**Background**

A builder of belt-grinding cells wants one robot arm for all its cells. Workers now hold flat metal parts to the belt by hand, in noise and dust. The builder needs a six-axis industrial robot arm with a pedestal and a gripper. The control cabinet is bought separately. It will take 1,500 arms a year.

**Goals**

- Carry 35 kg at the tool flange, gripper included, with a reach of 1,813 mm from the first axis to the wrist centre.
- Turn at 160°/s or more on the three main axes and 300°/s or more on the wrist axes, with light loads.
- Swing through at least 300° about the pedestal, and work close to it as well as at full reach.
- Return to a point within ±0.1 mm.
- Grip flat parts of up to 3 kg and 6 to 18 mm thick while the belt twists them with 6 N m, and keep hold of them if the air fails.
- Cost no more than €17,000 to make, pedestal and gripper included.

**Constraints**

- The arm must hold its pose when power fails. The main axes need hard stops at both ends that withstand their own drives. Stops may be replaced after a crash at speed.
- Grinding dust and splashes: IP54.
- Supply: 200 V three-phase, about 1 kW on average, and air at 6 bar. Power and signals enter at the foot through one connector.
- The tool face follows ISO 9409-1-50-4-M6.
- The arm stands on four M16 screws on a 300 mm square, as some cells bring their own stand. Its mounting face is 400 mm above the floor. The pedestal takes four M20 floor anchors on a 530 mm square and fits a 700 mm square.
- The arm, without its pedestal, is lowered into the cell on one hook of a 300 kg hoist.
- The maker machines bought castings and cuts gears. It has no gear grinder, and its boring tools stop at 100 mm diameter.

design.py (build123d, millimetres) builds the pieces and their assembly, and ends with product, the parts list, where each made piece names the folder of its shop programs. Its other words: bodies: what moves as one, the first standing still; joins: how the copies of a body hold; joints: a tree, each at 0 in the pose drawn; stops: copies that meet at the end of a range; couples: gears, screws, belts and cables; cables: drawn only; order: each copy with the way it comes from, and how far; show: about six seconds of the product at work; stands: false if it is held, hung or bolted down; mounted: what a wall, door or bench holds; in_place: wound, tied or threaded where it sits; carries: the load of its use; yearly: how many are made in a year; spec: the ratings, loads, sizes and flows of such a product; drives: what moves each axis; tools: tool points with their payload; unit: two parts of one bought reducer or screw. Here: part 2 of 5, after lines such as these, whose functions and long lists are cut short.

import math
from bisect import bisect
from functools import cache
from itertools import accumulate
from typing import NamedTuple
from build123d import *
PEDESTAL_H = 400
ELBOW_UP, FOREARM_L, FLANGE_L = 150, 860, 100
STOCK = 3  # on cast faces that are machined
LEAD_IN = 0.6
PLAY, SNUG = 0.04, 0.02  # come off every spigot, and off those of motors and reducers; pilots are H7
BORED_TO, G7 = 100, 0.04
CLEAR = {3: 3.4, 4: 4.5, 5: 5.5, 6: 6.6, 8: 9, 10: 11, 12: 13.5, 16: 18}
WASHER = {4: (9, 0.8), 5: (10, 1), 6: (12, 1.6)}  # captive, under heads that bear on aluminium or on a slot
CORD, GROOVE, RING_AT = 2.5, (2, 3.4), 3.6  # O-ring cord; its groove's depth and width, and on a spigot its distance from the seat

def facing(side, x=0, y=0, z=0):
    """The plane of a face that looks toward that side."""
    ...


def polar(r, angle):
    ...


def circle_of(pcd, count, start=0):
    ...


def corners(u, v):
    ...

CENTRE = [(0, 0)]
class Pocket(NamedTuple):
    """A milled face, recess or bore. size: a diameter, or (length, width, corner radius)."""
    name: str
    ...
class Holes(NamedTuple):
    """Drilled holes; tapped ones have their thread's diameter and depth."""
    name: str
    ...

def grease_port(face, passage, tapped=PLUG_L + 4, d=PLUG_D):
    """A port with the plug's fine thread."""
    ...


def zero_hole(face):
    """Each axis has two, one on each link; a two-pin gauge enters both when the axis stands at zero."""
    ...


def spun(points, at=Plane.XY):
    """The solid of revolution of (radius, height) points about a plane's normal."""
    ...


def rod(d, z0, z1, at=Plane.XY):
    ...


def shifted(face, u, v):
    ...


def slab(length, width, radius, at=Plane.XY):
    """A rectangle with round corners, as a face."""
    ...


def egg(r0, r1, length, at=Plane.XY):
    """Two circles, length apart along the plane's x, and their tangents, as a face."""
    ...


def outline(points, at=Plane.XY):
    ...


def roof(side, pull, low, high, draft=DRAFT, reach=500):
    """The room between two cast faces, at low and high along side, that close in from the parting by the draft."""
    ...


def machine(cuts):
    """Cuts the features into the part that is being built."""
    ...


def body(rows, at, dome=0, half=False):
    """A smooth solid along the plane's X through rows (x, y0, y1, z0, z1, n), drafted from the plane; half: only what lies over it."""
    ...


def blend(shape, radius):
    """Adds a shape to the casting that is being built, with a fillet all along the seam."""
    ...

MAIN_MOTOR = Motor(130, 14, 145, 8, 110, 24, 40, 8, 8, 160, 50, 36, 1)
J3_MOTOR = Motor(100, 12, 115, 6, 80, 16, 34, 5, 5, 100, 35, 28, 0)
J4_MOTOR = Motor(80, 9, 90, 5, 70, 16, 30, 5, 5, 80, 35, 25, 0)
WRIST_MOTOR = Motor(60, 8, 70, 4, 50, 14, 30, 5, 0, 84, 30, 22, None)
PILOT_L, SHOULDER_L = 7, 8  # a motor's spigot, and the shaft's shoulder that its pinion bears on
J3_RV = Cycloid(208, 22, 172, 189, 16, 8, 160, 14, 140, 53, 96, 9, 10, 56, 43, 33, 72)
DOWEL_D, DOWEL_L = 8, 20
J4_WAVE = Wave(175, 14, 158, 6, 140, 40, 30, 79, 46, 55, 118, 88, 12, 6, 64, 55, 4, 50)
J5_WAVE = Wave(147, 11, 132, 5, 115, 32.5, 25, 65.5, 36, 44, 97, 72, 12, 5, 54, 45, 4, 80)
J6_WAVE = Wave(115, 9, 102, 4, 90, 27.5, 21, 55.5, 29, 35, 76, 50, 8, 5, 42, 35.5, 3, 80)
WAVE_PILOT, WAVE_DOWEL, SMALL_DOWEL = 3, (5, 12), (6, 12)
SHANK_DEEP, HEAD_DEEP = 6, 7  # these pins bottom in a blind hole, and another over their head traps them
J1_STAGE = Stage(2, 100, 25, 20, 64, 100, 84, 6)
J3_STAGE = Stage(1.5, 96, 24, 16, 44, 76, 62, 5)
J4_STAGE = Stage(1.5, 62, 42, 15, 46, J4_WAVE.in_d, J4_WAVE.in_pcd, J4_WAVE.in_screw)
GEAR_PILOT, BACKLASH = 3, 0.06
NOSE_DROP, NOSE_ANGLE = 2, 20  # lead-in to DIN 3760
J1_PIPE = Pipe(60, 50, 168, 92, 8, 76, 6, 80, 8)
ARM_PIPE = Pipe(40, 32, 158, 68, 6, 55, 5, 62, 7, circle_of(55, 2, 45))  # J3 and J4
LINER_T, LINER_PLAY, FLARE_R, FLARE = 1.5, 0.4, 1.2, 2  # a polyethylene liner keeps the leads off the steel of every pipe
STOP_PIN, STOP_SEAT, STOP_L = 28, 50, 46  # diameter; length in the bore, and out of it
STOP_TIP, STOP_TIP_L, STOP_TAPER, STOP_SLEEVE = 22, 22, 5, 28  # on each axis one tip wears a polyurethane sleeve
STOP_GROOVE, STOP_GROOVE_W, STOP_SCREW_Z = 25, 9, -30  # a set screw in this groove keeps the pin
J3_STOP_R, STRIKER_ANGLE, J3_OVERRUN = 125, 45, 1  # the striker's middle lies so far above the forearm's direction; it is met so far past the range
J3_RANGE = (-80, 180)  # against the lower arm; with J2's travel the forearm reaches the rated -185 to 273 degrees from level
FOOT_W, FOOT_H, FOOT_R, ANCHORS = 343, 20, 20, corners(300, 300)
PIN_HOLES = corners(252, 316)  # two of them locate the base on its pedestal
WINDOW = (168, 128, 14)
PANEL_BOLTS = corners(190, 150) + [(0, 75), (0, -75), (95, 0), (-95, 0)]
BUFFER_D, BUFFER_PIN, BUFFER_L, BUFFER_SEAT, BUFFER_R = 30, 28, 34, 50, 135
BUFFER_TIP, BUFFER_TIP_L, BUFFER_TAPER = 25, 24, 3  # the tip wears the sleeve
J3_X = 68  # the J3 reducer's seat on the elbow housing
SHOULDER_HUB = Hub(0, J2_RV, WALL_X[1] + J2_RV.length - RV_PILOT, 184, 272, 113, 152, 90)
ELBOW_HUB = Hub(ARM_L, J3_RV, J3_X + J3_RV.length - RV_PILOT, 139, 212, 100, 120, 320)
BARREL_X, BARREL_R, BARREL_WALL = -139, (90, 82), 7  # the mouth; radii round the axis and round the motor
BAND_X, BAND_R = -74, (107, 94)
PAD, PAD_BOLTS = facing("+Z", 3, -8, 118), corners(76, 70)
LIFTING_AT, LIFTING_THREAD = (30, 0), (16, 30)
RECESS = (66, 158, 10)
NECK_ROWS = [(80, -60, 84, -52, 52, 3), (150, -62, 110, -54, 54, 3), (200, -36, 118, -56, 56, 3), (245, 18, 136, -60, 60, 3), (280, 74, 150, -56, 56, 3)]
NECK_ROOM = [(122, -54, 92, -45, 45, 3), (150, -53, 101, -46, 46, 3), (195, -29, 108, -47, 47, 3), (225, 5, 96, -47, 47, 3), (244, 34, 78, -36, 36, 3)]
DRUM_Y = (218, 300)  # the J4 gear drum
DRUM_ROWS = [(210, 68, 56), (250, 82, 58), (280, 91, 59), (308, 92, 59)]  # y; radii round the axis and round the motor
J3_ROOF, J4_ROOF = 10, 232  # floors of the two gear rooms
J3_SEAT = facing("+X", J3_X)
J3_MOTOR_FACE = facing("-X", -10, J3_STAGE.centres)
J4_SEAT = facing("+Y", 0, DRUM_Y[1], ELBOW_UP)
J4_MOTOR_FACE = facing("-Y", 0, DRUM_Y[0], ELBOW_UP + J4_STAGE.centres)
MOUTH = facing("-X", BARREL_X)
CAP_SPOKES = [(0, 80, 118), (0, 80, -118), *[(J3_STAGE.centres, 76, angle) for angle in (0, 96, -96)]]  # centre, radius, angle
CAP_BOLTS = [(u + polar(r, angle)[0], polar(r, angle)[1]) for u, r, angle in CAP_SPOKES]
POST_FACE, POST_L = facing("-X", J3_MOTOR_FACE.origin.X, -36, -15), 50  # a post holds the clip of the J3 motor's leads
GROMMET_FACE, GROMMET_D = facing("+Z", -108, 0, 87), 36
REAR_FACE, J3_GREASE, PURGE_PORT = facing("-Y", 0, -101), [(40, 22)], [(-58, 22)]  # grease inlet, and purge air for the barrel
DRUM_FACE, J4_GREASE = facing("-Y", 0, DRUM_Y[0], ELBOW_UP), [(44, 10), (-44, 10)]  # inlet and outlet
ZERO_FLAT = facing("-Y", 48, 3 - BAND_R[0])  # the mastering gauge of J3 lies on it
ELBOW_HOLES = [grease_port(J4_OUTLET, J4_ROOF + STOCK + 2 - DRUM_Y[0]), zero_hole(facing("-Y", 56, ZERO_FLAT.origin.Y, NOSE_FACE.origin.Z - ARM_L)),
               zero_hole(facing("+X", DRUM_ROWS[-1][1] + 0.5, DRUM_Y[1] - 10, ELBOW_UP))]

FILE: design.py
ELBOW_CUTS = [
    Pocket("J3 seat", J3_SEAT, J3_RV.od + 8, stock=STOCK, cored=J3_RV.spigot - 7),
    Pocket("J3 pilot", J3_SEAT, J3_RV.spigot + G7, J3_RV.sunk + 2, cored=J3_RV.spigot - 7, kind="fit"),
    Pocket("seal face", facing("+X", J3_ROOF), ARM_PIPE.seal + 14, stock=STOCK, cored=ARM_PIPE.d + 4),
    Pocket("seal seat", facing("+X", J3_ROOF), ARM_PIPE.seal, ARM_PIPE.seal_w, cored=ARM_PIPE.d + 4, kind="fit"),
    Holes("J3 case screws", J3_SEAT, J3_RV.bolts, J3_RV.screw, 16, "tap"),
    Pocket("cap face", MOUTH, (390, 250, 30), stock=STOCK, kind="face", points=[(45, 0)]),
    Holes("cap screws", MOUTH, CAP_BOLTS, 5, 12, "tap"),
    Pocket("J3 motor face", J3_MOTOR_FACE, J3_MOTOR.swing + 3, stock=STOCK),
    Pocket("J3 motor pilot", J3_MOTOR_FACE, J3_MOTOR.pilot, PILOT_L + 1, kind="fit"),
    Pocket("pinion room", J3_MOTOR_FACE.offset(-PILOT_L - 1), 44, 39),
    Holes("J3 motor screws", J3_MOTOR_FACE, J3_MOTOR.bolts, J3_MOTOR.screw, 15, "tap"),
    Pocket("seat of the post", POST_FACE, 24, stock=STOCK),
    Holes("post", POST_FACE, CENTRE, 5, 10, "tap"),
    Pocket("J4 seat", J4_SEAT, (200, 300, 20), stock=8, kind="face", points=[(0, -24)]),
    Pocket("O-ring seat", J4_SEAT, J4_WAVE.body + 2 * GROOVE[1], GROOVE[0], cored=J4_WAVE.body - 6),
    Pocket("J4 pilot", J4_SEAT.offset(-GROOVE[0]), J4_WAVE.body + G7, J4_WAVE.sunk, cored=J4_WAVE.body - 6, kind="fit"),
    Pocket("seal face", J4_SEAT.offset(J4_ROOF - DRUM_Y[1]), ARM_PIPE.seal + 14, stock=STOCK, cored=ARM_PIPE.d + 4),
    Pocket("seal seat", J4_SEAT.offset(J4_ROOF - DRUM_Y[1]), ARM_PIPE.seal, ARM_PIPE.seal_w, cored=ARM_PIPE.d + 4, kind="fit"),
    Holes("J4 case screws", J4_SEAT, J4_WAVE.bolts, J4_WAVE.screw, 13, "tap"),
    Pocket("nipple and plug seats", DRUM_FACE, 16, stock=7, points=J4_GREASE),
    Holes("J4 grease inlet", DRUM_FACE, J4_GREASE[:1], 6, J4_ROOF + STOCK - DRUM_Y[0], "tap", True),
    Pocket("J4 motor face", J4_MOTOR_FACE, (J4_MOTOR.flange + 4, J4_MOTOR.flange + 4, 12), stock=7, cored=J4_MOTOR.pilot - 8),
    Pocket("J4 motor pilot", J4_MOTOR_FACE, J4_MOTOR.pilot, 39, cored=J4_MOTOR.pilot - 8, kind="fit"),
    Holes("J4 motor screws", J4_MOTOR_FACE, J4_MOTOR.bolts, J4_MOTOR.screw, 10, "tap"),
    Pocket("flat for the gauge", ZERO_FLAT, (64, 64, 8), stock=4),
    Pocket("nipple and plug seats", REAR_FACE, 16, stock=8, points=J3_GREASE + PURGE_PORT),
    Holes("J3 grease inlet and purge port", REAR_FACE, J3_GREASE + PURGE_PORT, 6, 30, "tap", True),
    Pocket("equipment pad", PAD, (230, 170, 28), stock=STOCK + 1, kind="face"),
    Holes("plate screws", PAD, PAD_BOLTS, 8, 13, "tap"),
    Holes("lifting eye", PAD, [LIFTING_AT], *LIFTING_THREAD, "tap"),
    Pocket("grommet seat", GROMMET_FACE, GROMMET_D + 12, stock=6),
    Pocket("cable hole", GROMMET_FACE, GROMMET_D, 14),
]


def barrel(radii, x, less=0):
    return egg(radii[0] - less, radii[1] - less, J3_STAGE.centres, facing("+X", x))


def elbow_recess():
    """The shallow window in the rear of the housing."""
    with BuildPart() as recess:
        extrude(slab(*RECESS, facing("-Y", -9, -30, -9)), BAND_R[0])
        add(rod(2 * BARREL_R[0] + 2, -100, 100, facing("+X")), mode=Mode.SUBTRACT)
    return recess.part


@cache
def elbow_outside():
    slope = math.tan(math.radians(1.2))
    with BuildPart() as band:
        loft([barrel(BAND_R, BAND_X, -BAND_X * slope), barrel(BAND_R, 0), barrel(BAND_R, J3_X + STOCK, (J3_X + STOCK) * slope)], ruled=True)
        fillet(band.faces().sort_by(Axis.X)[0].edges(), 9)
    with BuildPart() as pad:
        with BuildSketch(Plane.XZ) as across:
            Polygon((-66, 60), (60, 60), (56, PAD.origin.Z + 2), (0, PAD.origin.Z + 4), (-48, PAD.origin.Z + 2), (-62, 100), align=None)
        extrude(amount=70, both=True)
        add(roof("+Y", "+X", PAD.origin.Y - 54, PAD.origin.Y + 54), mode=Mode.INTERSECT)
    with BuildPart() as drum:
        loft([egg(*radii, J4_STAGE.centres, Plane((0, y, ELBOW_UP), x_dir=(0, 0, 1), z_dir=(0, 1, 0))) for y, *radii in DRUM_ROWS])
        add(roof("+Y", "+X", DRUM_Y[0] - 5, DRUM_Y[1] + 5), mode=Mode.INTERSECT)
    with BuildPart() as elbow:
        add([body(NECK_ROWS, Plane.YZ), band.part])
        blend(drum.part, 12)
        add(pad.part)
        blend(loft([barrel(BARREL_R, BARREL_X - STOCK), barrel(BARREL_R, BAND_X + 4, -1.5)], ruled=True, mode=Mode.PRIVATE), 4)
    return elbow.part


@cache
def elbow_room():
    floor = J3_MOTOR_FACE.origin.X - STOCK
    with BuildPart() as neck:
        add(body(NECK_ROOM, Plane.YZ))
        extrude(barrel(BARREL_R, floor, BARREL_WALL + 2), 27, dir=(1, 0, 0), mode=Mode.SUBTRACT)  # the motor's wall
    with BuildPart() as room:
        extrude(barrel(BARREL_R, floor, BARREL_WALL), floor - BARREL_X + STOCK, dir=(-1, 0, 0))
        fillet(room.faces().sort_by(Axis.X)[-1].edges(), 4)
        add([spun([(0, 4), (7.5, 4), (7.5, -22), (0, -44)], shifted(MOUTH, *p)) for p in CAP_BOLTS], mode=Mode.SUBTRACT)  # bosses of the cap screws
        add(neck.part)
        add(spun([(0, floor - 1), (ARM_PIPE.d / 2 + 2, floor - 1), (ARM_PIPE.d / 2 + 2, J3_ROOF + STOCK), (J3_RV.spigot / 2 - 4, J3_ROOF + STOCK),
                  (J3_RV.spigot / 2 - 3.5, J3_X + STOCK), (0, J3_X + STOCK)], facing("+X")))
        step, deep = -J4_WAVE.sunk + 1, J4_ROOF + STOCK - DRUM_Y[1]
        add(spun([(0, 8), (J4_WAVE.body / 2 - 3, 8), (J4_WAVE.body / 2 - 3, step), (56, step), (54, deep), (ARM_PIPE.d / 2 + 2, deep),
                  (ARM_PIPE.d / 2 + 2, DRUM_Y[0] - DRUM_Y[1] - 6), (0, DRUM_Y[0] - DRUM_Y[1] - 6)], J4_SEAT))
        add([rod(J4_MOTOR.pilot - 8, -46, 8, J4_MOTOR_FACE), elbow_recess()])
    return room.part


def make_elbow_housing():
    with BuildPart() as elbow:
        add(elbow_outside())
        add(elbow_room(), mode=Mode.SUBTRACT)
        machine(ELBOW_CUTS + ELBOW_HOLES)
    return elbow.part


CAP_R, CAP_H, CAP_WALL, CAP_SEAT = (94, 86), 64, 5, 7
CAP_ROWS = [(-STOCK, 0, 10), (8, 0.6, 9.8), (19, 1.6, 9.4), (30, 3.4, 8.6), (40, 6.6, 7.6), (49, 12, 6.8), (56, 19.5, 6), (61, 30, 5.5),
            (CAP_H, 46, CAP_WALL)]  # height, inset, and wall, which widens to a land for the gasket
CAP_CUTS = [
    Pocket("joint face", facing("-Z"), (400, 260, 30), stock=STOCK, kind="face", points=[(45, 0)]),
    Holes("screws", facing("-Z"), CAP_BOLTS, CLEAR[5], CAP_SEAT + 2, through=True),
    Holes("screw seats", facing("+Z", z=CAP_SEAT + 2), CAP_BOLTS, 10, 2, "flat"),
]


def cap_dome(inside):
    rows = [(z - CAP_WALL * min(inset / 30, 1), inset + wall) if inside else (z, inset) for z, inset, wall in CAP_ROWS]
    return Solid.make_loft([egg(CAP_R[0] - inset, CAP_R[1] - inset, J3_STAGE.centres, Plane.XY.offset(z)).outer_wire() for z, inset in rows])


def cap_flutes(width, low):
    """One for each screw, from low upward and from the screw outward; they widen as they rise."""
    flute = lambda z, wide: slab(30 + wide, wide, wide / 2, facing("+Z", 15, 0, z)).outer_wire()
    solid = Solid.make_loft([flute(low, width), flute(CAP_H + 2, width + (CAP_H + 2 - low) / 12)])
    return [solid.moved(Pos(*p) * Rot(0, 0, angle)) for p, (_, _, angle) in zip(CAP_BOLTS, CAP_SPOKES)]


@cache
def cap_outside():
    with BuildPart() as cap:
        add(cap_dome(inside=False))
        add(cap_flutes(12, CAP_SEAT + 2), mode=Mode.SUBTRACT)
    return cap.part


@cache
def cap_room():
    with BuildPart() as room:
        add(cap_dome(inside=True))
        add(cap_flutes(19, -STOCK - 1), mode=Mode.SUBTRACT)
    return room.part


def make_elbow_cap():
    with BuildPart() as cap:
        add(cap_outside())
        add(cap_room(), mode=Mode.SUBTRACT)
        machine(CAP_CUTS)
    return cap.part


# ---------------------------------------------------------------- forearm tube
TUBE_Y = DRUM_Y[1] + J4_WAVE.out_z  # the J4 output
TUBE_L, TUBE_WEB, TUBE_D, TUBE_BORE, TUBE_RECESS = 196, 16, (132, 120), 106, 74  # the recess holds an O-ring
COLLAR_D, COLLAR_T, COLLAR_PILOT, COLLAR_PCD = 178, 14, 114, 162
COLLAR_BOLTS = [polar(COLLAR_PCD / 2, way * angle) for angle in (58, 76, 110, 155) for way in (1, -1)]  # driven from the front, past the wrist body and its belt case
COLLAR_DOWEL = [(COLLAR_PCD / 2, 0)]
TUBE_CUTS = [
    Holes("J4 output screws", facing("-Z"), J4_WAVE.out_bolts, CLEAR[J4_WAVE.out_screw], TUBE_WEB, through=True),
    Holes("J4 dowel", facing("-Z"), J4_WAVE.dowel, WAVE_DOWEL[0], SHANK_DEEP, "ream"),
    zero_hole(facing("+X", TUBE_D[0] / 2, 0, TUBE_WEB / 2)),
    Holes("pipe screws", facing("+Z", z=TUBE_WEB), ARM_PIPE.bolts, ARM_PIPE.screw, 7.5, "tap"),
    Holes("collar screws", facing("+Z", z=TUBE_L), COLLAR_BOLTS, 6, COLLAR_T, "tap", True),
    Holes("dowel", facing("+Z", z=TUBE_L), COLLAR_DOWEL, SMALL_DOWEL[0], HEAD_DEEP, "ream"),
]
TUBE_OUTSIDE = [(TUBE_D[0] / 2 - 1, -WAVE_PILOT), (TUBE_D[0] / 2, 1 - WAVE_PILOT), (TUBE_D[0] / 2, 24), (TUBE_D[1] / 2, 70), (TUBE_D[1] / 2, TUBE_L - COLLAR_T),
                (COLLAR_D / 2 - 1, TUBE_L - COLLAR_T), (COLLAR_D / 2, TUBE_L - COLLAR_T + 1), (COLLAR_D / 2, TUBE_L - 1), (COLLAR_D / 2 - 1, TUBE_L),
                ((COLLAR_PILOT - PLAY) / 2, TUBE_L), ((COLLAR_PILOT - PLAY) / 2, TUBE_L + 4 - LEAD_IN), (COLLAR_PILOT / 2 - LEAD_IN, TUBE_L + 4)]
TUBE_INSIDE = [(TUBE_BORE / 2, TUBE_L + 4), (TUBE_BORE / 2, TUBE_WEB), (ARM_PIPE.d / 2 + LEAD_IN, TUBE_WEB), (ARM_PIPE.d / 2, TUBE_WEB - LEAD_IN),
               (ARM_PIPE.d / 2, GROOVE[0]), (TUBE_RECESS / 2, GROOVE[0]), (TUBE_RECESS / 2, 0), (J4_WAVE.out_d / 2, 0),
               (J4_WAVE.out_d / 2, LEAD_IN - WAVE_PILOT), (J4_WAVE.out_d / 2 + LEAD_IN, -WAVE_PILOT)]


def make_forearm_tube():
    with BuildPart() as tube:
        revolve(outline(TUBE_OUTSIDE + TUBE_INSIDE, Plane.XZ), Axis.Z)
        machine(TUBE_CUTS)
    return tube.part


# ---------------------------------------------------------------- wrist body, about the wrist centre
WRIST_BACK = FOREARM_L - TUBE_Y - TUBE_L
BACKWARD = Plane((0, 0, 0), x_dir=(0, -1, 0), z_dir=(0, 0, 1))
TRUNK_NOSE = 103
TRUNK_ROWS = [(97, -52, 128, -50, 50, 4), (175, -56, 130, -53, 53, 4), (245, -59, 128, -56, 56, 3.6), (290, -66, 96, -63, 63, 2.6), (WRIST_BACK - 12, -72, 72, -72, 72, 2)]
TRUNK_ROOM = [(110, -45, 121, -43, 43, 4), (175, -49, 123, -46, 46, 4), (245, -52, 119, -49, 49, 3.6), (288, -58, 84, -54, 54, 2.6), (WRIST_BACK - 18, -53, 53, -53, 53, 2)]
J5_X, CASE_X, CASE_R, CASE_RIM = 85, 156, (80, 72), 13
CASE_ROWS = [(77, 79, 46), (100, 80, 62), (128, 80, 71), (164, *CASE_R)]  # x; radii round J5 and round the J6 motor
BELT_FLOOR, MOTOR_WALL = 120, 93
PULLEY_TEETH, BELT_PITCH, BELT_W, BELT_TOOTH = 40, 5, 9, 1.49
J5_SPAN, J6_SPAN = 150, 225  # belts 500 and 650 long
J5_PLATE_FACE, J6_PLATE_FACE = facing("+X", 108, -J5_SPAN), facing("+X", 123, -J6_SPAN)
PLATE, PLATE_T, PLATE_BOLTS, TENSION = (68, 96, 14), 5, corners(24, 78), 2
J5_SEAT, CASE_FACE = facing("-X", J5_X), facing("+X", CASE_X)
WRIST_REAR = facing("-Y", 0, -WRIST_BACK)
HATCH_FACE, HATCH, HATCH_OPEN, HATCH_WALL = facing("-X", -60, -205), (116, 66, 20), (88, 38, 12), 14
HATCH_BOLTS, CLIP_BOLTS = corners(76, 52), [(51, 0), (-51, 0)]  # the screws at its ends also hold the clips of the air conduit
COLLAR_SEAT = Pocket("seat of the collar screws", WRIST_REAR.offset(-COLLAR_T), COLLAR_PCD - WASHER[6][0] - 2, 8)  # a groove all round, down to this diameter
WRIST_HOLES = [zero_hole(facing("+Z", J5_X + 20, 0, CASE_R[0]))]
CASE_BOLTS = ([polar(CASE_R[0] - CASE_RIM / 2, a) for a in (-88, -44, 0, 44, 88)]
              + [(u - J6_SPAN, v) for u, v in (polar(CASE_R[1] - CASE_RIM / 2, a) for a in (90, 150, 210, 270))]
              + [(-J6_SPAN * k / 3, way * (CASE_R[0] + (CASE_R[1] - CASE_R[0]) * k / 3 - CASE_RIM / 2)) for k in (1, 2) for way in (1, -1)])
WRIST_CUTS = [
    Pocket("cover face", CASE_FACE, (500, 230, 30), stock=7, kind="face", points=[(-J6_SPAN / 2, 0)]),
    Holes("cover screws", CASE_FACE, CASE_BOLTS, 4, 9, "tap"),
    *[Pocket("motor plate seat", face, (PLATE[0] + 2 * TENSION + 4, PLATE[1] + 4, 14), stock=BELT_FLOOR + 6 - face.origin.X, cored=60) for face in (J6_PLATE_FACE, J5_PLATE_FACE)],
    *[Holes("motor plate screws", face, PLATE_BOLTS, 4, 9, "tap") for face in (J6_PLATE_FACE, J5_PLATE_FACE)],
    Pocket("J5 seat", J5_SEAT, J5_WAVE.od + 16, stock=7, cored=J5_WAVE.body - 6),
    Pocket("J5 pilot", J5_SEAT, J5_WAVE.body + G7, BELT_FLOOR - J5_X, cored=J5_WAVE.body - 6, kind="fit"),
    Holes("J5 case screws", J5_SEAT, J5_WAVE.bolts, J5_WAVE.screw, 11, "tap"),
    Pocket("hatch face", HATCH_FACE, (140, 84, 12), stock=6, cored=HATCH_OPEN[1]),
    Holes("hatch screws", HATCH_FACE, HATCH_BOLTS, 4, 8, "tap"),
    Holes("clip screws", HATCH_FACE, CLIP_BOLTS, 5, HATCH_WALL, "tap", True),
    Pocket("collar face", WRIST_REAR, 210, stock=7, cored=100, kind="face"),
    Pocket("collar pilot", WRIST_REAR, COLLAR_PILOT + G7, 5, cored=100, kind="fit"),
    Holes("collar screws", WRIST_REAR, COLLAR_BOLTS, CLEAR[6], COLLAR_T + COLLAR_SEAT.depth, through=True),
    Holes("dowel", WRIST_REAR, COLLAR_DOWEL, SMALL_DOWEL[0], SHANK_DEEP, "ream"),
]


def belt_case(x, r0=CASE_R[0] - CASE_RIM, r1=CASE_R[1] - CASE_RIM):
    return egg(r0, r1, J6_SPAN, Plane((x, 0, 0), x_dir=(0, -1, 0), z_dir=(1, 0, 0)))


@cache
def wrist_outside():
    with BuildPart() as case:
        loft([belt_case(*row) for row in CASE_ROWS])
        add(roof("+X", "+Z", J5_X - 5, CASE_X + 5), mode=Mode.INTERSECT)
    with BuildPart() as hatch:
        extrude(slab(HATCH[0] + 2, HATCH[1] + 2, HATCH[2], HATCH_FACE.offset(-24)), 32)
        add(roof("+X", "+Z", HATCH_FACE.origin.X - 4, 0), mode=Mode.INTERSECT)
    with BuildPart() as wrist:
        add(body(TRUNK_ROWS, BACKWARD, dome=22) & roof("+Y", "+Z", -400, -TRUNK_NOSE, 4))
        add([case.part, hatch.part, rod(COLLAR_D, -22, 8, WRIST_REAR) & roof("+Y", "+Z", -WRIST_BACK - 5, COLLAR_T + 6 - WRIST_BACK)])
    return wrist.part


@cache
def wrist_room():
    with BuildPart() as motors:
        add(body(TRUNK_ROOM, BACKWARD, dome=12))
        with Locations((MOTOR_WALL + 50, -200, 0)):
            Box(100, 300, 200, mode=Mode.SUBTRACT)
        extrude(slab(HATCH[0], HATCH[1], HATCH[2], HATCH_FACE.offset(-HATCH_WALL)), HATCH_WALL, mode=Mode.SUBTRACT)
    with BuildPart() as room:
        extrude(belt_case(BELT_FLOOR), CASE_X + 8 - BELT_FLOOR, dir=(1, 0, 0))
        fillet(room.faces().sort_by(Axis.X)[0].edges(), 3)
        with Locations((BELT_FLOOR, -J6_SPAN - 22, 0)):
            Box(12, 120, 160, mode=Mode.SUBTRACT)  # the J6 motor stands further out
        add(motors.part)
        extrude(slab(J6_SPAN - J5_SPAN + 74, 66, 6, facing("+X", 60, -(J5_SPAN + J6_SPAN) / 2 - 3)), 70)  # the motors pass here
        extrude(slab(*HATCH_OPEN, HATCH_FACE.offset(-20)), 28)
        add([rod(J5_WAVE.body - 6, -40, 8, J5_SEAT), rod(102, -24, 8, WRIST_REAR)])
    return room.part


def make_wrist_body():
    with BuildPart() as wrist:
        add(wrist_outside())
        add(wrist_room(), mode=Mode.SUBTRACT)
        machine(WRIST_CUTS + WRIST_HOLES)
        add(ring(COLLAR_D + 20, COLLAR_SEAT.size, COLLAR_SEAT.depth).moved(COLLAR_SEAT.face.offset(-COLLAR_SEAT.depth).location), mode=Mode.SUBTRACT)
    return wrist.part


# ---------------------------------------------------------------- tilting housing
FLANGE_T = 14
J5_OUT = facing("+X", J5_X - J5_WAVE.out_z)
J6_SEAT = facing("+Y", 0, FLANGE_L - FLANGE_T - J6_WAVE.out_z)
TILT_D, TILT_MOUTH, TILT_WEB, QUILL_D, QUILL_COLLAR = 108, 84, 9, 34, 56
TILT_FACE, TILT_BOLTS = facing("-X", -56), circle_of(96, 6, 30)
QUILL_BOLTS = circle_of(45, 4, 45)
MITRE_INLET, MITRE_OUTLET = facing("-Z", -30, 0, -TILT_D / 2), facing("+Z", -30, 0, TILT_D / 2)  # grease for the mitre gears
TILT_WALL = (TILT_D - TILT_MOUTH) / 2
TILT_HOLES = [Holes("grease inlet", MITRE_INLET, CENTRE, 6, TILT_WALL + 1, "tap", True), grease_port(MITRE_OUTLET, TILT_WALL + 6, TILT_WALL + 3),
              zero_hole(facing("+Z", J5_OUT.origin.X - 5, 0, TILT_D / 2)), zero_hole(facing("+Z", 0, J6_SEAT.origin.Y - 8, J6_WAVE.od / 2))]
TILT_CUTS = [
    Pocket("J5 face", J5_OUT.offset(WAVE_PILOT), 150, stock=7, kind="face"),
    Pocket("J5 pilot", J5_OUT.offset(WAVE_PILOT), J5_WAVE.out_d, WAVE_PILOT, cored=QUILL_D - 8, kind="fit"),
    Pocket("room for the input shaft", J5_OUT, 52, 1.5, cored=QUILL_D - 8),
    Pocket("quill seat", J5_OUT.offset(-1.5), QUILL_D, TILT_WEB + STOCK - 1.5, cored=QUILL_D - 8, kind="fit"),
    Holes("quill screws", J5_OUT.offset(-1.5), QUILL_BOLTS, 3, TILT_WEB + STOCK - 1.5, "tap", True),
    Holes("J5 output screws", J5_OUT, J5_WAVE.out_bolts, CLEAR[J5_WAVE.out_screw], TILT_WEB + STOCK, through=True),
    Holes("dowel", J5_OUT, J5_WAVE.dowel, WAVE_DOWEL[0], SHANK_DEEP, "ream"),
    Pocket("cover face", TILT_FACE, 150, stock=7, kind="face"),
    Pocket("screw seats", facing("-X", J5_OUT.origin.X - TILT_WEB), TILT_MOUTH - 1, stock=STOCK, cored=QUILL_D),
    Holes("cover screws", TILT_FACE, TILT_BOLTS, 4, 8, "tap"),
    Pocket("J6 seat", J6_SEAT, 170, stock=7, cored=J6_WAVE.body - 6, kind="face"),
    Pocket("J6 pilot", J6_SEAT, J6_WAVE.body, J6_WAVE.sunk + 1.5, cored=J6_WAVE.body - 6, kind="fit"),
    Holes("J6 case screws", J6_SEAT, J6_WAVE.bolts, J6_WAVE.screw, 9, "tap"),
]


@cache
def tilt_outside():
    r, front = J6_WAVE.od / 2, J6_SEAT.origin.Y + STOCK
    with BuildPart() as housing:
        add(rod(TILT_D, -80, 80, facing("+X")) & roof("+X", "+Z", TILT_FACE.origin.X - 5, J5_OUT.origin.X + WAVE_PILOT + 5))
        add(spun([(0, -8), (46, -6), (r - 2, 36), (r, 46), (r, front + 9), (0, front + 9)], facing("+Y")) & roof("+Y", "+Z", -40, front + 2))
    return housing.part


@cache
def tilt_room():
    with BuildPart() as room:
        add(rod(TILT_MOUTH, TILT_FACE.origin.X - 6, J5_OUT.origin.X - TILT_WEB - STOCK, facing("+X")))
        add(rod(QUILL_D - 8, 0, J5_OUT.origin.X + 9, facing("+X")))
        add(rod(J6_WAVE.body - 7, 4, J6_SEAT.origin.Y + 6, facing("+Y")))
    return room.part


def make_tilting_housing():
    with BuildPart() as housing:
        add(tilt_outside())
        add(tilt_room(), mode=Mode.SUBTRACT)
        machine(TILT_CUTS + TILT_HOLES)
    return housing.part


# ---------------------------------------------------------------- turned pieces
class Turned(NamedTuple):
    """Steps (diameter, from, to) along z, outside and inside; every free edge has a lead-in."""
    outside: list
    inside: list = []
    edge: float = 0.5

    def side(self, steps, way):
        """(radius, z) along the steps, with the edges that stand out chamfered."""
        points, e = [], self.edge
        for k, (d, z0, z1) in enumerate(steps):
            free = [not 0 <= j < len(steps) or way * (d - steps[j][0]) > 3 * e for j in (k - 1, k + 1)]
            points += [(d / 2 - way * e, z0), (d / 2, z0 + e)] if free[0] else [(d / 2, z0)]
            points += [(d / 2, z1 - e), (d / 2 - way * e, z1)] if free[1] else [(d / 2, z1)]
        return points

    @property
    def profile(self):
        bore = self.side(self.inside, -1) or [(0, self.outside[0][1]), (0, self.outside[-1][2])]
        return outline(self.side(self.outside, 1) + bore[::-1], Plane.XZ)


def pipe_sides(p):
    """(radius, z) along the outside, and along the bore."""
    steps = Turned([(p.flange, -p.thick, 0), (p.d - PLAY, 0, p.length)], [(p.bore, -p.thick, p.length)], 1)
    r = (p.d - PLAY) / 2
    return steps.side(steps.outside, 1)[:-2] + [(r, p.nose), (r - NOSE_DROP, p.length)], steps.side(steps.inside, -1)


def pipe_holes(p):
    face = facing("-Z", z=-p.thick)
    holes = [Holes("flange screws", face, p.bolts, CLEAR[p.screw], p.thick, through=True), Holes("clamp screws", face, p.clamp_bolts, p.screw, p.thick, "tap", True)]
    return [cut for cut in holes if cut.points]


def cable_pipe(p):
    with BuildPart() as pipe:
        outside, bore = pipe_sides(p)
        revolve(outline(outside + bore[::-1], Plane.XZ), Axis.Z)
        d, z0, z1 = p.groove
        revolve(outline([(d / 2, z0), (p.d / 2, z0), (p.d / 2, z1), (d / 2, z1)], Plane.XZ), Axis.Z, mode=Mode.SUBTRACT)
        machine(pipe_holes(p))
    return pipe.part


def make_j1_pipe():
    return cable_pipe(J1_PIPE)


def make_arm_pipe():
    return cable_pipe(ARM_PIPE)


def pipe_liner(p):
    """A length of tube that is flared hot over both mouths of its pipe."""
    r, lip, low, high = (p.bore - LINER_PLAY) / 2, p.bore / 2 + FLARE, -p.thick, p.length
    with BuildPart() as liner:
        with BuildSketch(Plane.XZ):
            Polygon((r, low), (r, high), (lip, high), (lip, high + LINER_T), (r - LINER_T, high + LINER_T),
                    (r - LINER_T, low - LINER_T), (lip, low - LINER_T), (lip, low), align=None)
            fillet(vertices().group_by(Axis.X)[1], FLARE_R)
            fillet(vertices().group_by(Axis.X)[0], FLARE_R + LINER_T)
        revolve()
    return liner.part


def make_j1_liner():
    return pipe_liner(J1_PIPE)

def make_arm_liner():
    return pipe_liner(ARM_PIPE)


def gear_outline(module, teeth):
    """Involute teeth of 20 degrees, the first on +x."""
    # The gears are finish-hobbed in steel tempered to 30 HRC, and then gas-nitrided 0.3 deep to 600 HV, with no quench to move their teeth;
    pitch, base = module * teeth / 2, module * teeth / 2 * math.cos(math.radians(20))
    tip, root = pitch + module, pitch - 1.25 * module
    roll = lambda r: math.tan(math.acos(base / r)) - math.acos(base / r)
    half = lambda r: math.degrees(math.pi / (2 * teeth) - BACKLASH / (2 * pitch) + roll(pitch) - roll(max(r, base)))
    low, edges = max(root, base), []
    for k in range(teeth):
        mid, step = 360 * k / teeth, 360 / teeth
        for way in (-1, 1):
            edges.append(Edge.make_three_point_arc(*(polar(r, mid + way * half(r)) for r in (low, (low + tip) / 2, tip))))
            if low > root:
                edges.append(Edge.make_line(*(polar(r, mid + way * half(r)) for r in (root, low))))
        edges.append(Edge.make_three_point_arc(*(polar(tip, mid + way * half(tip)) for way in (-1, 0, 1))))
        edges.append(Edge.make_three_point_arc(*(polar(root, mid + a) for a in (half(root), step / 2, step - half(root)))))
    return Face(Wire(edges))


def wheel_web(g):
    """Height of the screws' seat over the reducer's input face."""
    return g.width - GEAR_PILOT - g.screw - 1


def wheel_steps(g):
    top = g.width - GEAR_PILOT
    return Turned([(g.module * (g.wheel + 2), -GEAR_PILOT, top)],
                  [(g.hub, -GEAR_PILOT, 0), (g.bore, 0, wheel_web(g)), (round(g.module * (g.wheel - 10)), wheel_web(g), top)])


def wheel_holes(g):
    return [Holes("screws", facing("+Z", z=wheel_web(g)), g.bolts, CLEAR[g.screw], wheel_web(g), through=True)]


def wheel(g):
    with BuildPart() as gear:
        extrude(gear_outline(g.module, g.wheel).moved(Pos(0, 0, -GEAR_PILOT)), g.width, dir=(0, 0, 1))
        steps = wheel_steps(g)
        revolve(outline([(0, -GEAR_PILOT), *steps.side(steps.inside, -1), (0, g.width - GEAR_PILOT)], Plane.XZ), Axis.Z, mode=Mode.SUBTRACT)
        machine(wheel_holes(g))
    return gear.part


def make_j1_centre_gear():
    return wheel(J1_STAGE)


def make_j3_centre_gear():
    return wheel(J3_STAGE)


def make_j4_wheel():
    return wheel(J4_STAGE)


PINION_L = {J1_STAGE: 37, J3_STAGE: 34, J4_STAGE: 30}
KEY_DEPTH = {4: 1.8, 5: 2.3, 8: 3.3}  # DIN 6885, in the hub


def pinion_seat(m):
    """Where the end screw bears: just past the shaft's end, so that it clamps the hub."""
    return m.reach - SHOULDER_L + 0.5


def pinion_steps(g, m):
    long, teeth = PINION_L[g], PINION_L[g] - g.width - 2
    return Turned([(m.shaft + 14, 0, teeth), (g.module * (g.pinion + 2), teeth, long)], [(m.shaft, 0, pinion_seat(m)), (m.shaft + 9, pinion_seat(m), long)])


def keyway(bore, key, z0, z1):
    return Solid.make_box(bore / 2 + KEY_DEPTH[key], key, z1 - z0, Plane((0, -key / 2, z0)))


def pinion(g, m):
    steps = pinion_steps(g, m)
    (hub, _, teeth), long = steps.outside[0], PINION_L[g]
    with BuildPart() as gear:
        extrude(gear_outline(g.module, g.pinion).moved(Pos(0, 0, teeth)), long - teeth, dir=(0, 0, 1))
        revolve(outline([(0, 0), *steps.side(steps.outside, 1)[:3], (0, teeth)], Plane.XZ), Axis.Z)
        revolve(outline([(0, 0), *steps.side(steps.inside, -1), (0, long)], Plane.XZ), Axis.Z, mode=Mode.SUBTRACT)
        add(keyway(m.shaft, m.key, 0, long), mode=Mode.SUBTRACT)
    return gear.part


def make_j1_pinion():
    return pinion(J1_STAGE, MAIN_MOTOR)


def make_j3_pinion():
    return pinion(J3_STAGE, J3_MOTOR)


def make_j4_pinion():
    return pinion(J4_STAGE, J4_MOTOR)


# The J6 drive crosses J5 in a cartridge: quill, two 6901 bearings, seal, shaft and mitre gear. Its z is the distance from the wrist centre.
# The bearing at the gear locates the shaft; the far one slides in its seat, and a wave spring preloads both.
SHAFT_D, BEARING_D, BEARING_W, INNER_RING = 12, 24, 6, 15.5
BEARING_SEAT, SLIDING_SEAT = BEARING_D - 0.006, BEARING_D + 0.02  # K7, G7
TRACK_D, QUILL_SEAL, QUILL_BORE, SPRING_H = 15, (22, 5), 19, 1.2
SHIM = 0.5  # one behind each mitre gear sets its mounting distance; both are chosen from 0.3 to 0.8 by the measured stack
MITRE_MODULE, MITRE_TEETH, MITRE_BACK, MITRE_HUB, MITRE_PIN, MITRE_FRONT = 1.5, 24, 28, 26, 23.5, 13
QUILL_END, QUILL_SEAT, SHAFT_END, SHAFT_KEY = 134, J5_OUT.origin.X - TILT_WEB, 147, (11, 4, 2)
KEY_AT = Plane((SHAFT_D / 2, 0, (QUILL_END + SHAFT_END) / 2), x_dir=(0, 0, 1), z_dir=(1, 0, 0))
QUILL_BACK, FAR_BEARING, SEAL_END = QUILL_SEAT - SHIM, QUILL_END - BEARING_W, MITRE_BACK + BEARING_W + 2 + QUILL_SEAL[1]
QUILL = Turned([(QUILL_D - 2, MITRE_BACK, QUILL_BACK - 5), (QUILL_COLLAR, QUILL_BACK - 5, QUILL_BACK), (QUILL_D - PLAY, QUILL_BACK, QUILL_END)],
               [(BEARING_SEAT, MITRE_BACK, MITRE_BACK + BEARING_W), (QUILL_SEAL[0], MITRE_BACK + BEARING_W, SEAL_END), (QUILL_BORE, SEAL_END, FAR_BEARING - SPRING_H),
                (SLIDING_SEAT, FAR_BEARING - SPRING_H, QUILL_END)], 0.3)
QUILL_HOLES = [Holes("collar screws", facing("-Z", z=QUILL_BACK - 5), QUILL_BOLTS, CLEAR[3], 5, through=True)]
CROSS_SHAFT = Turned([(SHAFT_D, MITRE_FRONT, MITRE_BACK + BEARING_W), (TRACK_D, MITRE_BACK + BEARING_W, FAR_BEARING), (SHAFT_D, FAR_BEARING, SHAFT_END)])
PIN_HOLE = Holes("cross pin", facing("+X", SHAFT_D / 2, 0, MITRE_PIN), CENTRE, 3, SHAFT_D, through=True)
CROSS_SHAFT_CUTS = [PIN_HOLE, Pocket("keyway", KEY_AT, SHAFT_KEY, 2.5), Holes("end screw", facing("+Z", z=SHAFT_END), CENTRE, 4, 10, "tap")]
J6_IN = J6_SEAT.origin.Y + J6_WAVE.in_z
J6_SHAFT = Turned([(SHAFT_D - PLAY / 2, MITRE_FRONT, MITRE_BACK), (J6_WAVE.in_d, MITRE_BACK, J6_IN - SHIM), (J6_WAVE.bore - PLAY, J6_IN - SHIM, J6_IN + 5)])
J6_SHAFT_CUTS = [PIN_HOLE, Holes("flange screws", facing("+Z", z=J6_IN - SHIM), J6_WAVE.in_bolts, CLEAR[3], J6_IN - SHIM - MITRE_BACK, through=True)]


def turned_piece(steps, cuts):
    with BuildPart() as piece:
        revolve(steps.profile, Axis.Z)
        machine(cuts)
    return piece.part


BUFFER = Turned([(BUFFER_PIN - PLAY, -BUFFER_SEAT, BUFFER_L - BUFFER_TIP_L - BUFFER_TAPER), (BUFFER_TIP, BUFFER_L - BUFFER_TIP_L, BUFFER_L)], edge=1)
BUFFER_HOLES = [Holes("keeping screw", facing("-Z", z=-BUFFER_SEAT), CENTRE, 6, 13, "tap")]


def make_buffer():
    return turned_piece(BUFFER, BUFFER_HOLES)


STOP = Turned([(STOP_PIN - PLAY, -STOP_SEAT, STOP_L - STOP_TIP_L - STOP_TAPER), (STOP_TIP, STOP_L - STOP_TIP_L, STOP_L)], edge=1)
KEEPING_GROOVE = (STOP_GROOVE, STOP_SCREW_Z - STOP_GROOVE_W / 2, STOP_SCREW_Z + STOP_GROOVE_W / 2)


def make_stop_pin():
    with BuildPart() as pin:
        revolve(STOP.profile, Axis.Z)
        d, z0, z1 = KEEPING_GROOVE
        revolve(outline([(d / 2, z0), (STOP_PIN / 2, z0), (STOP_PIN / 2, z1), (d / 2, z1)], Plane.XZ), Axis.Z, mode=Mode.SUBTRACT)
    return pin.part


def make_quill():
    return turned_piece(QUILL, QUILL_HOLES)


def make_cross_shaft():
    return turned_piece(CROSS_SHAFT, CROSS_SHAFT_CUTS)


def make_j6_input_shaft():
    return turned_piece(J6_SHAFT, J6_SHAFT_CUTS)


PULLEY_R = PULLEY_TEETH * BELT_PITCH / (2 * math.pi)
PULLEY_D, GROOVE_DEPTH, GROOVE_R, GROOVE_FLARE, GROOVE_TIP = 62.5, 2.16, 1.6, 6, 0.48  # HTD 5M, 40 teeth
GROOVE_AT = PULLEY_D / 2 - GROOVE_DEPTH + GROOVE_R  # centre of the groove's bottom
J5_PULLEY = Turned([(PULLEY_D, -GEAR_PILOT, 12)], [(J5_WAVE.in_d, -GEAR_PILOT, 0), (J5_WAVE.bore, 0, 7), (J5_WAVE.in_d, 7, 12)], 0.3)
J5_PULLEY_HOLES = [Holes("screws", facing("+Z", z=7), J5_WAVE.in_bolts, CLEAR[4], 7, through=True)]
J6_PULLEY = Turned([(INNER_RING, 0, 1), (28, 1, 6), (PULLEY_D, 6, 18)], [(SHAFT_D + PLAY / 2, 0, SHAFT_END - QUILL_END + 0.5), (24, SHAFT_END - QUILL_END + 0.5, 18)], 0.3)


def groove_flank():
    """Of the groove on +x: where its bottom ends, where its flank ends, the centre of the tip's radius, and where that meets the rim."""
    along, across = Vector(polar(1, GROOVE_FLARE)), Vector(polar(1, GROOVE_FLARE + 90))
    low = Vector(GROOVE_AT, 0) + across * GROOVE_R
    start, reach = low + across * GROOVE_TIP, PULLEY_D / 2 - GROOVE_TIP
    rise = math.sqrt(reach ** 2 - start.dot(across) ** 2) - start.dot(along)
    centre = start + along * rise
    return low, low + along * rise, centre, centre * (PULLEY_D / 2 / reach)


def grooves(z0, z1):
    """Cuts a pulley's grooves into the part that is being built."""
    low, high, centre, rim = groove_flank()
    beyond, other = rim * 1.05, lambda p: Vector(p.X, -p.Y)
    edges = [Edge.make_three_point_arc(low, (GROOVE_AT - GROOVE_R, 0), other(low)), Edge.make_line(beyond, other(beyond))]
    for side in (Vector, other):
        edges += [Edge.make_line(side(low), side(high)), Edge.make_tangent_arc(side(high), side(high - low), side(rim)), Edge.make_line(side(rim), side(beyond))]
    groove = Solid.extrude(Face(Wire(edges)).moved(Pos(0, 0, z0)), (0, 0, z1 - z0))
    add([groove.rotate(Axis.Z, 360 * k / PULLEY_TEETH) for k in range(PULLEY_TEETH)], mode=Mode.SUBTRACT)


def make_j5_pulley():
    with BuildPart() as pulley:
        revolve(J5_PULLEY.profile, Axis.Z)
        grooves(*J5_PULLEY.outside[-1][1:])
        machine(J5_PULLEY_HOLES)
    return pulley.part


def make_j6_pulley():
    with BuildPart() as pulley:
        revolve(J6_PULLEY.profile, Axis.Z)
        grooves(*J6_PULLEY.outside[-1][1:])
        add(keyway(SHAFT_D, SHAFT_KEY[1], 0, 18), mode=Mode.SUBTRACT)
    return pulley.part


# The tool flange's face is ISO 9409-1-50-4-M6.
TOOL_BOLTS, TOOL_DOWEL, TOOL_RECESS = circle_of(50, 4), [polar(25, 45)], 31.5
FLANGE_WEB, FLANGE_TURN = 8.5, 225  # the reducer's dowel lies opposite the tool's
TOOL_FLANGE = Turned([(84, -WAVE_PILOT, FLANGE_T - 5), (63 - PLAY / 2, FLANGE_T - 5, FLANGE_T)],
                     [(J6_WAVE.out_d, -WAVE_PILOT, 0), (40, 0, 2), (20, 2, FLANGE_T - 6), (TOOL_RECESS, FLANGE_T - 6, FLANGE_T)])
TOOL_FACE = facing("+Z", z=FLANGE_T)
TOOL_FLANGE_CUTS = [
    Holes("counterbores", TOOL_FACE, J6_WAVE.out_bolts, 9, FLANGE_T - FLANGE_WEB, "flat"),
    Holes("J6 output screws", facing("+Z", z=FLANGE_WEB), J6_WAVE.out_bolts, CLEAR[J6_WAVE.out_screw], FLANGE_WEB, through=True),
    Holes("tool screws", TOOL_FACE, TOOL_BOLTS, 6, FLANGE_T, "tap", True),
    Holes("dowel", TOOL_FACE, TOOL_DOWEL, SMALL_DOWEL[0], SHANK_DEEP, "ream"),
]
TOOL_FLANGE_HOLES = [Holes("J6 dowel", facing("-Z"), [polar(J6_WAVE.out_pcd / 2, -FLANGE_TURN)], WAVE_DOWEL[0], SHANK_DEEP, "ream"),
                     zero_hole(facing("-Y", 0, -TOOL_FLANGE.outside[0][0] / 2, 4.5))]
ADAPTER_T, GRIPPER_BOLTS = 18, corners(24, 24)
SLEEVE = {4: 6, 5: 8}  # centring sleeves round two screws locate union, gripper and fingers
SLEEVE_L = 5


def sleeve_seats(face, points, screw):
    return Pocket("sleeve seats", face, SLEEVE[screw], SLEEVE_L / 2, points=points)


ADAPTER = Turned([(TOOL_RECESS - PLAY, -4, 0), (68, 0, ADAPTER_T)])
ADAPTER_FACE = facing("+Z", z=ADAPTER_T)
ADAPTER_CUTS = [
    Holes("counterbores", ADAPTER_FACE, TOOL_BOLTS, 11, 7, "flat"),
    Holes("tool screws", ADAPTER_FACE.offset(-7), TOOL_BOLTS, CLEAR[6], ADAPTER_T - 7, through=True),
    Holes("gripper screws", ADAPTER_FACE, GRIPPER_BOLTS, 5, 13, "tap"),
    sleeve_seats(ADAPTER_FACE, GRIPPER_BOLTS[::2], 5),
]
ADAPTER_HOLES = [Holes("dowel", facing("-Z"), [(x, -y) for x, y in TOOL_DOWEL], SMALL_DOWEL[0], HEAD_DEEP, "ream")]
GRIPPER, JAW, JAW_AT, JAW_STROKE = (96, 44, 57), (30, 14, 15), 27, 8
JAW_TOP = GRIPPER[2] + 6  # the fingers pass over the heads of the gripper's screws
FINGER, FINGER_FOOT, FINGER_BLADE, FINGER_BOLTS = (30, 90, 60), 7, 9, [(0, 0), (10, 0)]
FINGER_CUTS = [
    Pocket("step", facing("+Z", FINGER_BLADE - FINGER[0] / 2 + 22, 0, FINGER_FOOT), (44, FINGER[1] + 34, 8), stock=FINGER[2] - FINGER_FOOT),
    Holes("screws", facing("-Z"), FINGER_BOLTS, CLEAR[4], FINGER_FOOT, through=True),
    sleeve_seats(facing("-Z"), FINGER_BOLTS, 4),
]
FINGER_PAD, PAD_T, PAD_SPAN = (16, 48, 2), 2, 72  # two on each finger, so far apart that the part can't turn between them


def make_tool_flange():
    return turned_piece(TOOL_FLANGE, TOOL_FLANGE_CUTS + TOOL_FLANGE_HOLES)


def make_gripper_adapter():
    return turned_piece(ADAPTER, ADAPTER_CUTS + ADAPTER_HOLES)


def make_finger():
    with BuildPart() as finger:
        Box(*FINGER, align=(Align.CENTER, Align.CENTER, Align.MIN))
        machine(FINGER_CUTS)
    return finger.part


# ---------------------------------------------------------------- plates
TOP_PLATE, FOOT_PLATE, PLATE_20 = (430, 400, 6), (620, 620, 30), 20
FLOOR_ANCHORS = corners(530, 530)
ANCHOR_HOLES = Holes("anchor holes", facing("+Z", z=PLATE_20), FLOOR_ANCHORS, 22, PLATE_20, through=True)
TOP_T = 18  # the top, as it is faced after welding
PLATE_BREAK = 0.5  # chamfer on both rims of the top and the foot
WALL_T, WALL_BEND, COLUMN, COLUMN_H = 6, 8, (412, 384), PEDESTAL_H - PLATE_20 - TOP_T
PEDESTAL_EARTH = facing("-Y", -178, -COLUMN[1] / 2, COLUMN_H - 48)
TOP_FACE = facing("+Z", z=TOP_T)
TOP_CUTS = [Pocket("mounting face", TOP_FACE, TOP_PLATE, stock=PLATE_20 - TOP_T, kind="face"),
            Holes("locating pins", TOP_FACE, PIN_HOLES[::2], DOWEL_D, DOWEL_L / 2, "ream")]
TOP_TAPS = [Holes("base screws", TOP_FACE, ANCHORS, 16, TOP_T, "tap", True)]
WALL_TAPS = [Holes("earth screw", PEDESTAL_EARTH, CENTRE, 6, WALL_T, "tap", True)]
COVER_T, GASKET_T, GASKET_SET = 3, 1, 0.85  # every cover squeezes a gasket by 15%
PANEL, PANEL_T = (208, 168, 8), 5
SOCKET_AT, SOCKET_CUT, SOCKET_BOLTS = (0, 38), (112, 36, 3), corners(130, 32)  # cut-out of a heavy-duty housing of size 24
BATTERY_AT, BATTERY_CUT, BATTERY_BOLTS = (-50, -26), (38, 38, 8), [(0, 27), (0, -27)]
BOARD_AT, BOARD, BOARD_T, BOARD_BOLTS, STANDOFF_L = (50, -26), (44, 64, 3), 1.6, corners(34, 54), 10
BOARD_PLUGS, POLE_PITCH = [(0, 18), (0, -18)], 2.5  # from the cells, to the encoders
# A bracket behind the panel carries the clamps of both bundles, which so come out through the window with it
BRACKET_T, BRACKET_BEND, BRACKET_FOOT, BRACKET_BOLTS = 5, 6, (-44, 16), [(0, -16), (0, -36)]  # its foot reaches from and to
BRACKET_NECK, BRACKET_HEAD, BRACKET_REACH, BRACKET_R = 40, (126, 24), 70, 4
SADDLE, SADDLE_H, SADDLE_WINDOW, SADDLE_BOLTS = (60, 20, 3), 40, (34, 33), [(24, 0), (-24, 0)]
SADDLES = [facing("+Y", u, BRACKET_FOOT[1], -BRACKET_REACH) for u in (-31, 31)]
BRACKET_TAPS = [Holes("clamp screws", face, SADDLE_BOLTS, 5, BRACKET_T, "tap", True) for face in SADDLES]
# What the leads pass through goes on round them: the elbow cover is two halves, its gasket is slit, and the valve plate has a slot.
SEAM, GASKET_SLIT, SLIT_ANGLE, LEAD_HOLE, LEAD_SLOT = 0.4, 1, 210, 50, 14
VALVE_PLATE, VALVE_PLATE_AT, VALVE_PLATE_T = (244, 216, 10), (-37, -30), 5  # its edge clears the J3 striker and stop pin
VALVE_AT, VALVE_BOLTS = (-132, -92), [(20, 0), (-20, 0)]
# The J3 striker lies round the reducer's body, under six of the case's screws; the flanks of its lobe meet the stop pin
STRIKER_T, STRIKER_R, STRIKER_PLAY, STRIKER_FOOT, STRIKER_CORNER = 15, J3_STOP_R + 11, 0.4, 64, 4  # its foot reaches so many degrees each way
UNDER_STRIKER = [p for p in J3_RV.bolts if Vector(p).get_angle(Vector(polar(1, STRIKER_ANGLE))) < STRIKER_FOOT]
STRIKER_HOLES = [Holes("case screws", facing("+Z", z=STRIKER_T), UNDER_STRIKER, CLEAR[J3_RV.screw], STRIKER_T, through=True)]


def around(centre, points):
    return [(centre[0] + u, centre[1] + v) for u, v in points]


PANEL_TAPS = [Holes("socket and battery box", facing("+Z", z=PANEL_T), around(SOCKET_AT, SOCKET_BOLTS) + around(BATTERY_AT, BATTERY_BOLTS), 4, PANEL_T, "tap", True),
              Holes("standoffs", facing("+Z", z=PANEL_T), around(BOARD_AT, BOARD_BOLTS), 3, PANEL_T, "tap", True),
              Holes("bracket", facing("+Z", z=PANEL_T), BRACKET_BOLTS, 5, PANEL_T, "tap", True)]
VALVE_TAPS = [Holes("valve screws", facing("+Z", z=VALVE_PLATE_T), around(VALVE_AT, VALVE_BOLTS), 4, VALVE_PLATE_T, "tap", True)]
MOTOR_PLATE_TAPS = [Holes("motor screws", facing("+Z", z=PLATE_T), WRIST_MOTOR.bolts, WRIST_MOTOR.screw, PLATE_T, "tap", True)]


def disc(d, at=(0, 0)):
    return Face(Wire.make_circle(d / 2, facing("+Z", *at)))


def plate(shape, thick, holes=(), hole_d=0, windows=(), taps=()):
    with BuildPart() as sheet:
        with BuildSketch():
            add(shape)
            if holes:
                with Locations(*holes):
                    Circle(hole_d / 2, mode=Mode.SUBTRACT)
            for window in windows:
                add(window, mode=Mode.SUBTRACT)
        extrude(amount=thick, dir=(0, 0, 1))
        machine(taps)
    return sheet.part


def rims(part):
    """The outer edges of a plate's two faces."""
    flats = part.faces().filter_by(Plane.XY).sort_by(Axis.Z)
    return flats[0].outer_wire().edges() + flats[-1].outer_wire().edges()


def foot_blank():
    return plate(slab(*FOOT_PLATE), PLATE_20, FLOOR_ANCHORS, ANCHOR_HOLES.d, [disc(280)])


def make_pedestal_foot():
    with BuildPart() as foot:
        add(foot_blank())
        chamfer(rims(foot), PLATE_BREAK)
    return foot.part


def top_blank():
    return plate(slab(*TOP_PLATE), PLATE_20, windows=[disc(120)])


def make_pedestal_top():
    with BuildPart() as top:
        add(top_blank())
        machine(TOP_CUTS + TOP_TAPS)
        chamfer(rims(top), PLATE_BREAK)
    return top.part


def make_pedestal_wall():
    x, y = COLUMN[0] / 2, COLUMN[1] / 2
    with BuildPart() as wall:
        with BuildSketch() as plan:
            Polygon((-x, -y), (x, -y), (x, y - WALL_T), (x - WALL_T, y - WALL_T), (x - WALL_T, WALL_T - y), (-x, WALL_T - y), align=None)
            fillet(plan.vertices().sort_by_distance((x, -y, 0))[1], WALL_BEND)
            fillet(plan.vertices().sort_by_distance((x, -y, 0))[0], WALL_BEND + WALL_T)
        extrude(amount=COLUMN_H)
        machine(WALL_TAPS)
    return wall.part


def make_connector_panel():
    return plate(slab(*PANEL), PANEL_T, PANEL_BOLTS, CLEAR[5],
                 [slab(*SOCKET_CUT, facing("+Z", *SOCKET_AT)), slab(*BATTERY_CUT, facing("+Z", *BATTERY_AT))], PANEL_TAPS)


def bracket_plan(reach):
    """A T whose neck runs along x from the origin, and whose head has its middle at reach, as a face."""
    with BuildSketch() as plan:
        Rectangle(reach, BRACKET_NECK, align=(Align.MIN, Align.CENTER))
        with Locations((reach, 0)):
            Rectangle(*BRACKET_HEAD[::-1])
        fillet(plan.vertices().filter_by_position(Axis.X, 1, 2 * reach), BRACKET_R)
    return plan.face()


def make_clamp_bracket():
    (top, low), t, end = BRACKET_FOOT, BRACKET_T, BRACKET_REACH + BRACKET_HEAD[1]
    with BuildPart() as bracket:
        with BuildSketch(Plane.YZ):
            Polygon((top, 0), (top, -t), (low - t, -t), (low - t, -end), (low, -end), (low, 0), align=None)
            fillet(vertices().sort_by_distance((low, 0, 0))[1], BRACKET_BEND)
            fillet(vertices().sort_by_distance((low, 0, 0))[0], BRACKET_BEND + t)
        extrude(amount=BRACKET_HEAD[0], both=True)
        extrude(bracket_plan(BRACKET_REACH).moved(Plane((0, 0, 0), x_dir=(0, 0, -1), z_dir=(0, 1, 0)).location), low - top, both=True, mode=Mode.INTERSECT)
        machine([Holes("screws", facing("+Z"), BRACKET_BOLTS, CLEAR[5], t, through=True), *BRACKET_TAPS])
    return bracket.part


def make_panel_gasket():
    return plate(slab(*PANEL), GASKET_T, PANEL_BOLTS, CLEAR[5], [slab(*WINDOW)])


def make_backup_board():
    return plate(slab(*BOARD), BOARD_T, BOARD_BOLTS, 3.2)


def make_shoulder_cover():
    return plate(disc(SHOULDER_HUB.cover_d), COVER_T, SHOULDER_HUB.cover_bolts, CLEAR[5])


def make_elbow_cover():
    """One of two like halves."""
    with BuildPart() as cover:
        add(plate(disc(ELBOW_HUB.cover_d), COVER_T, ELBOW_HUB.cover_bolts, CLEAR[5], [disc(GROMMET_D)]), rotation=(0, 0, 90))
        split(bisect_by=facing("+Y", y=SEAM / 2))
    return cover.part


def hub_gasket(hub, hole):
    return plate(disc(hub.cover_d), GASKET_T, hub.cover_bolts, CLEAR[5], [disc(hole)])


def make_shoulder_gasket():
    return hub_gasket(SHOULDER_HUB, SHOULDER_HUB.mouth)


def make_elbow_gasket():
    """It backs the cover's seam; its own slit lies under one half, and gets liquid sealant."""
    with BuildPart() as gasket:
        add(hub_gasket(ELBOW_HUB, GROMMET_D))
        with BuildSketch():
            Rectangle(ELBOW_HUB.cover_d, GASKET_SLIT, rotation=SLIT_ANGLE, align=(Align.MIN, Align.CENTER))
        extrude(amount=GASKET_T, mode=Mode.SUBTRACT)
    return gasket.part


def make_cap_gasket():
    return plate(egg(*BARREL_R, J3_STAGE.centres), GASKET_T, CAP_BOLTS, CLEAR[5], [egg(73, 69, J3_STAGE.centres)])


def make_valve_plate():
    over_grommet = (GROMMET_FACE.origin.X - PAD.origin.X, GROMMET_FACE.origin.Y - PAD.origin.Y)
    with BuildSketch() as plan:
        add(slab(*VALVE_PLATE, facing("+Z", *VALVE_PLATE_AT)))
        with Locations(over_grommet):
            Circle(LEAD_HOLE / 2, mode=Mode.SUBTRACT)
            Rectangle(VALVE_PLATE[0], LEAD_SLOT, align=(Align.MAX, Align.CENTER), mode=Mode.SUBTRACT)
        fillet([v for v in plan.vertices() if abs(abs(v.Y - over_grommet[1]) - LEAD_SLOT / 2) < 0.01], 3)
    return plate(plan.face(), VALVE_PLATE_T, PAD_BOLTS, CLEAR[8], [disc(40, LIFTING_AT)], VALVE_TAPS)  # the lifting eye seats on the pad through it


def make_j3_striker():
    half = 180 - (J3_RANGE[1] - J3_RANGE[0]) / 2 - J3_OVERRUN  # from its middle to the pin that it meets
    fan = lambda angle: [(0, 0), *(polar(2 * STRIKER_R, STRIKER_ANGLE + k * angle) for k in (-1, 0, 1))]
    with BuildPart() as striker:
        with BuildSketch() as plan:
            Polygon(*fan(STRIKER_FOOT), align=None)
            Circle(J3_RV.od / 2, mode=Mode.INTERSECT)
            with Locations(polar(STOP_SLEEVE / 2 / math.sin(math.radians(half)), STRIKER_ANGLE)):
                Polygon(*fan(half), align=None)
            Circle(STRIKER_R, mode=Mode.INTERSECT)
            Circle(J3_RV.body / 2 + STRIKER_PLAY, mode=Mode.SUBTRACT)
            fillet(plan.vertices(), STRIKER_CORNER)
        extrude(amount=STRIKER_T)
        machine(STRIKER_HOLES)
    return striker.part


def make_motor_plate():
    slots = [slab(CLEAR[4] + 2 * TENSION, CLEAR[4] + 0.5, 3, facing("+Z", *p)) for p in PLATE_BOLTS]
    pulls = [disc(5, (0, way * (PLATE[1] / 2 - 8))) for way in (1, -1)]  # a spring balance draws the plate by these while it is tightened
    return plate(slab(*PLATE), PLATE_T, CENTRE, WRIST_MOTOR.pilot + 0.3, slots + pulls, MOTOR_PLATE_TAPS)


def make_quill_shim():
    return plate(disc(QUILL_COLLAR), SHIM, QUILL_BOLTS, CLEAR[3], [disc(QUILL_D + 0.4)])


def make_input_shim():
    return plate(disc(J6_WAVE.in_d), SHIM, J6_WAVE.in_bolts, CLEAR[3], [disc(J6_WAVE.bore + 0.4)])


def make_finger_pad():
    return plate(slab(*FINGER_PAD), PAD_T)


def belt_outline(less=0):
    return egg(CASE_R[0] - less, CASE_R[1] - less, J6_SPAN, Plane((0, 0, 0), x_dir=(-1, 0, 0), z_dir=(0, 0, 1)))


def make_belt_cover():
    return plate(belt_outline(), COVER_T, CASE_BOLTS, CLEAR[4])


def make_belt_gasket():
    return plate(belt_outline(), GASKET_T, CASE_BOLTS, CLEAR[4], [belt_outline(CASE_RIM)])


def make_hatch():
    return plate(slab(*HATCH), COVER_T, HATCH_BOLTS, CLEAR[4], [disc(CLEAR[5], p) for p in CLIP_BOLTS])


def make_hatch_gasket():
    return plate(slab(*HATCH), GASKET_T, HATCH_BOLTS, CLEAR[4], [slab(*HATCH_OPEN), *[disc(CLEAR[5], p) for p in CLIP_BOLTS]])


def make_wrist_cover():
    return plate(disc(TILT_D), COVER_T, TILT_BOLTS, CLEAR[4])


def make_wrist_gasket():
    return plate(disc(TILT_D), GASKET_T, TILT_BOLTS, CLEAR[4], [disc(TILT_MOUTH)])


# ---------------------------------------------------------------- bought units
UP = (Align.CENTER, Align.CENTER, Align.MIN)
GAP = 0.3  # running gap inside a unit


def spigot(d, depth):
    """Points of a pilot that carries an O-ring, from its tip up to the seat."""
    r, mid = (d - SNUG) / 2, RING_AT
    return [(r - LEAD_IN, -depth), (r, LEAD_IN - depth), (r, -mid - GROOVE[1] / 2), (d / 2 - GROOVE[0], -mid - GROOVE[1] / 2),
            (d / 2 - GROOVE[0], GROOVE[1] / 2 - mid), (r, GROOVE[1] / 2 - mid), (r, 0)]


def o_ring(bore):
    with BuildPart() as ring:
        Torus((bore + CORD) / 2, CORD / 2)
    return ring.part


def in_groove(d):
    """Bore of the O-ring on a spigot."""
    return d - 2 * GROOVE[0]


def socket_body(mouth, way, d, long):
    return rod(d, -long, 0, Plane(mouth, z_dir=way))
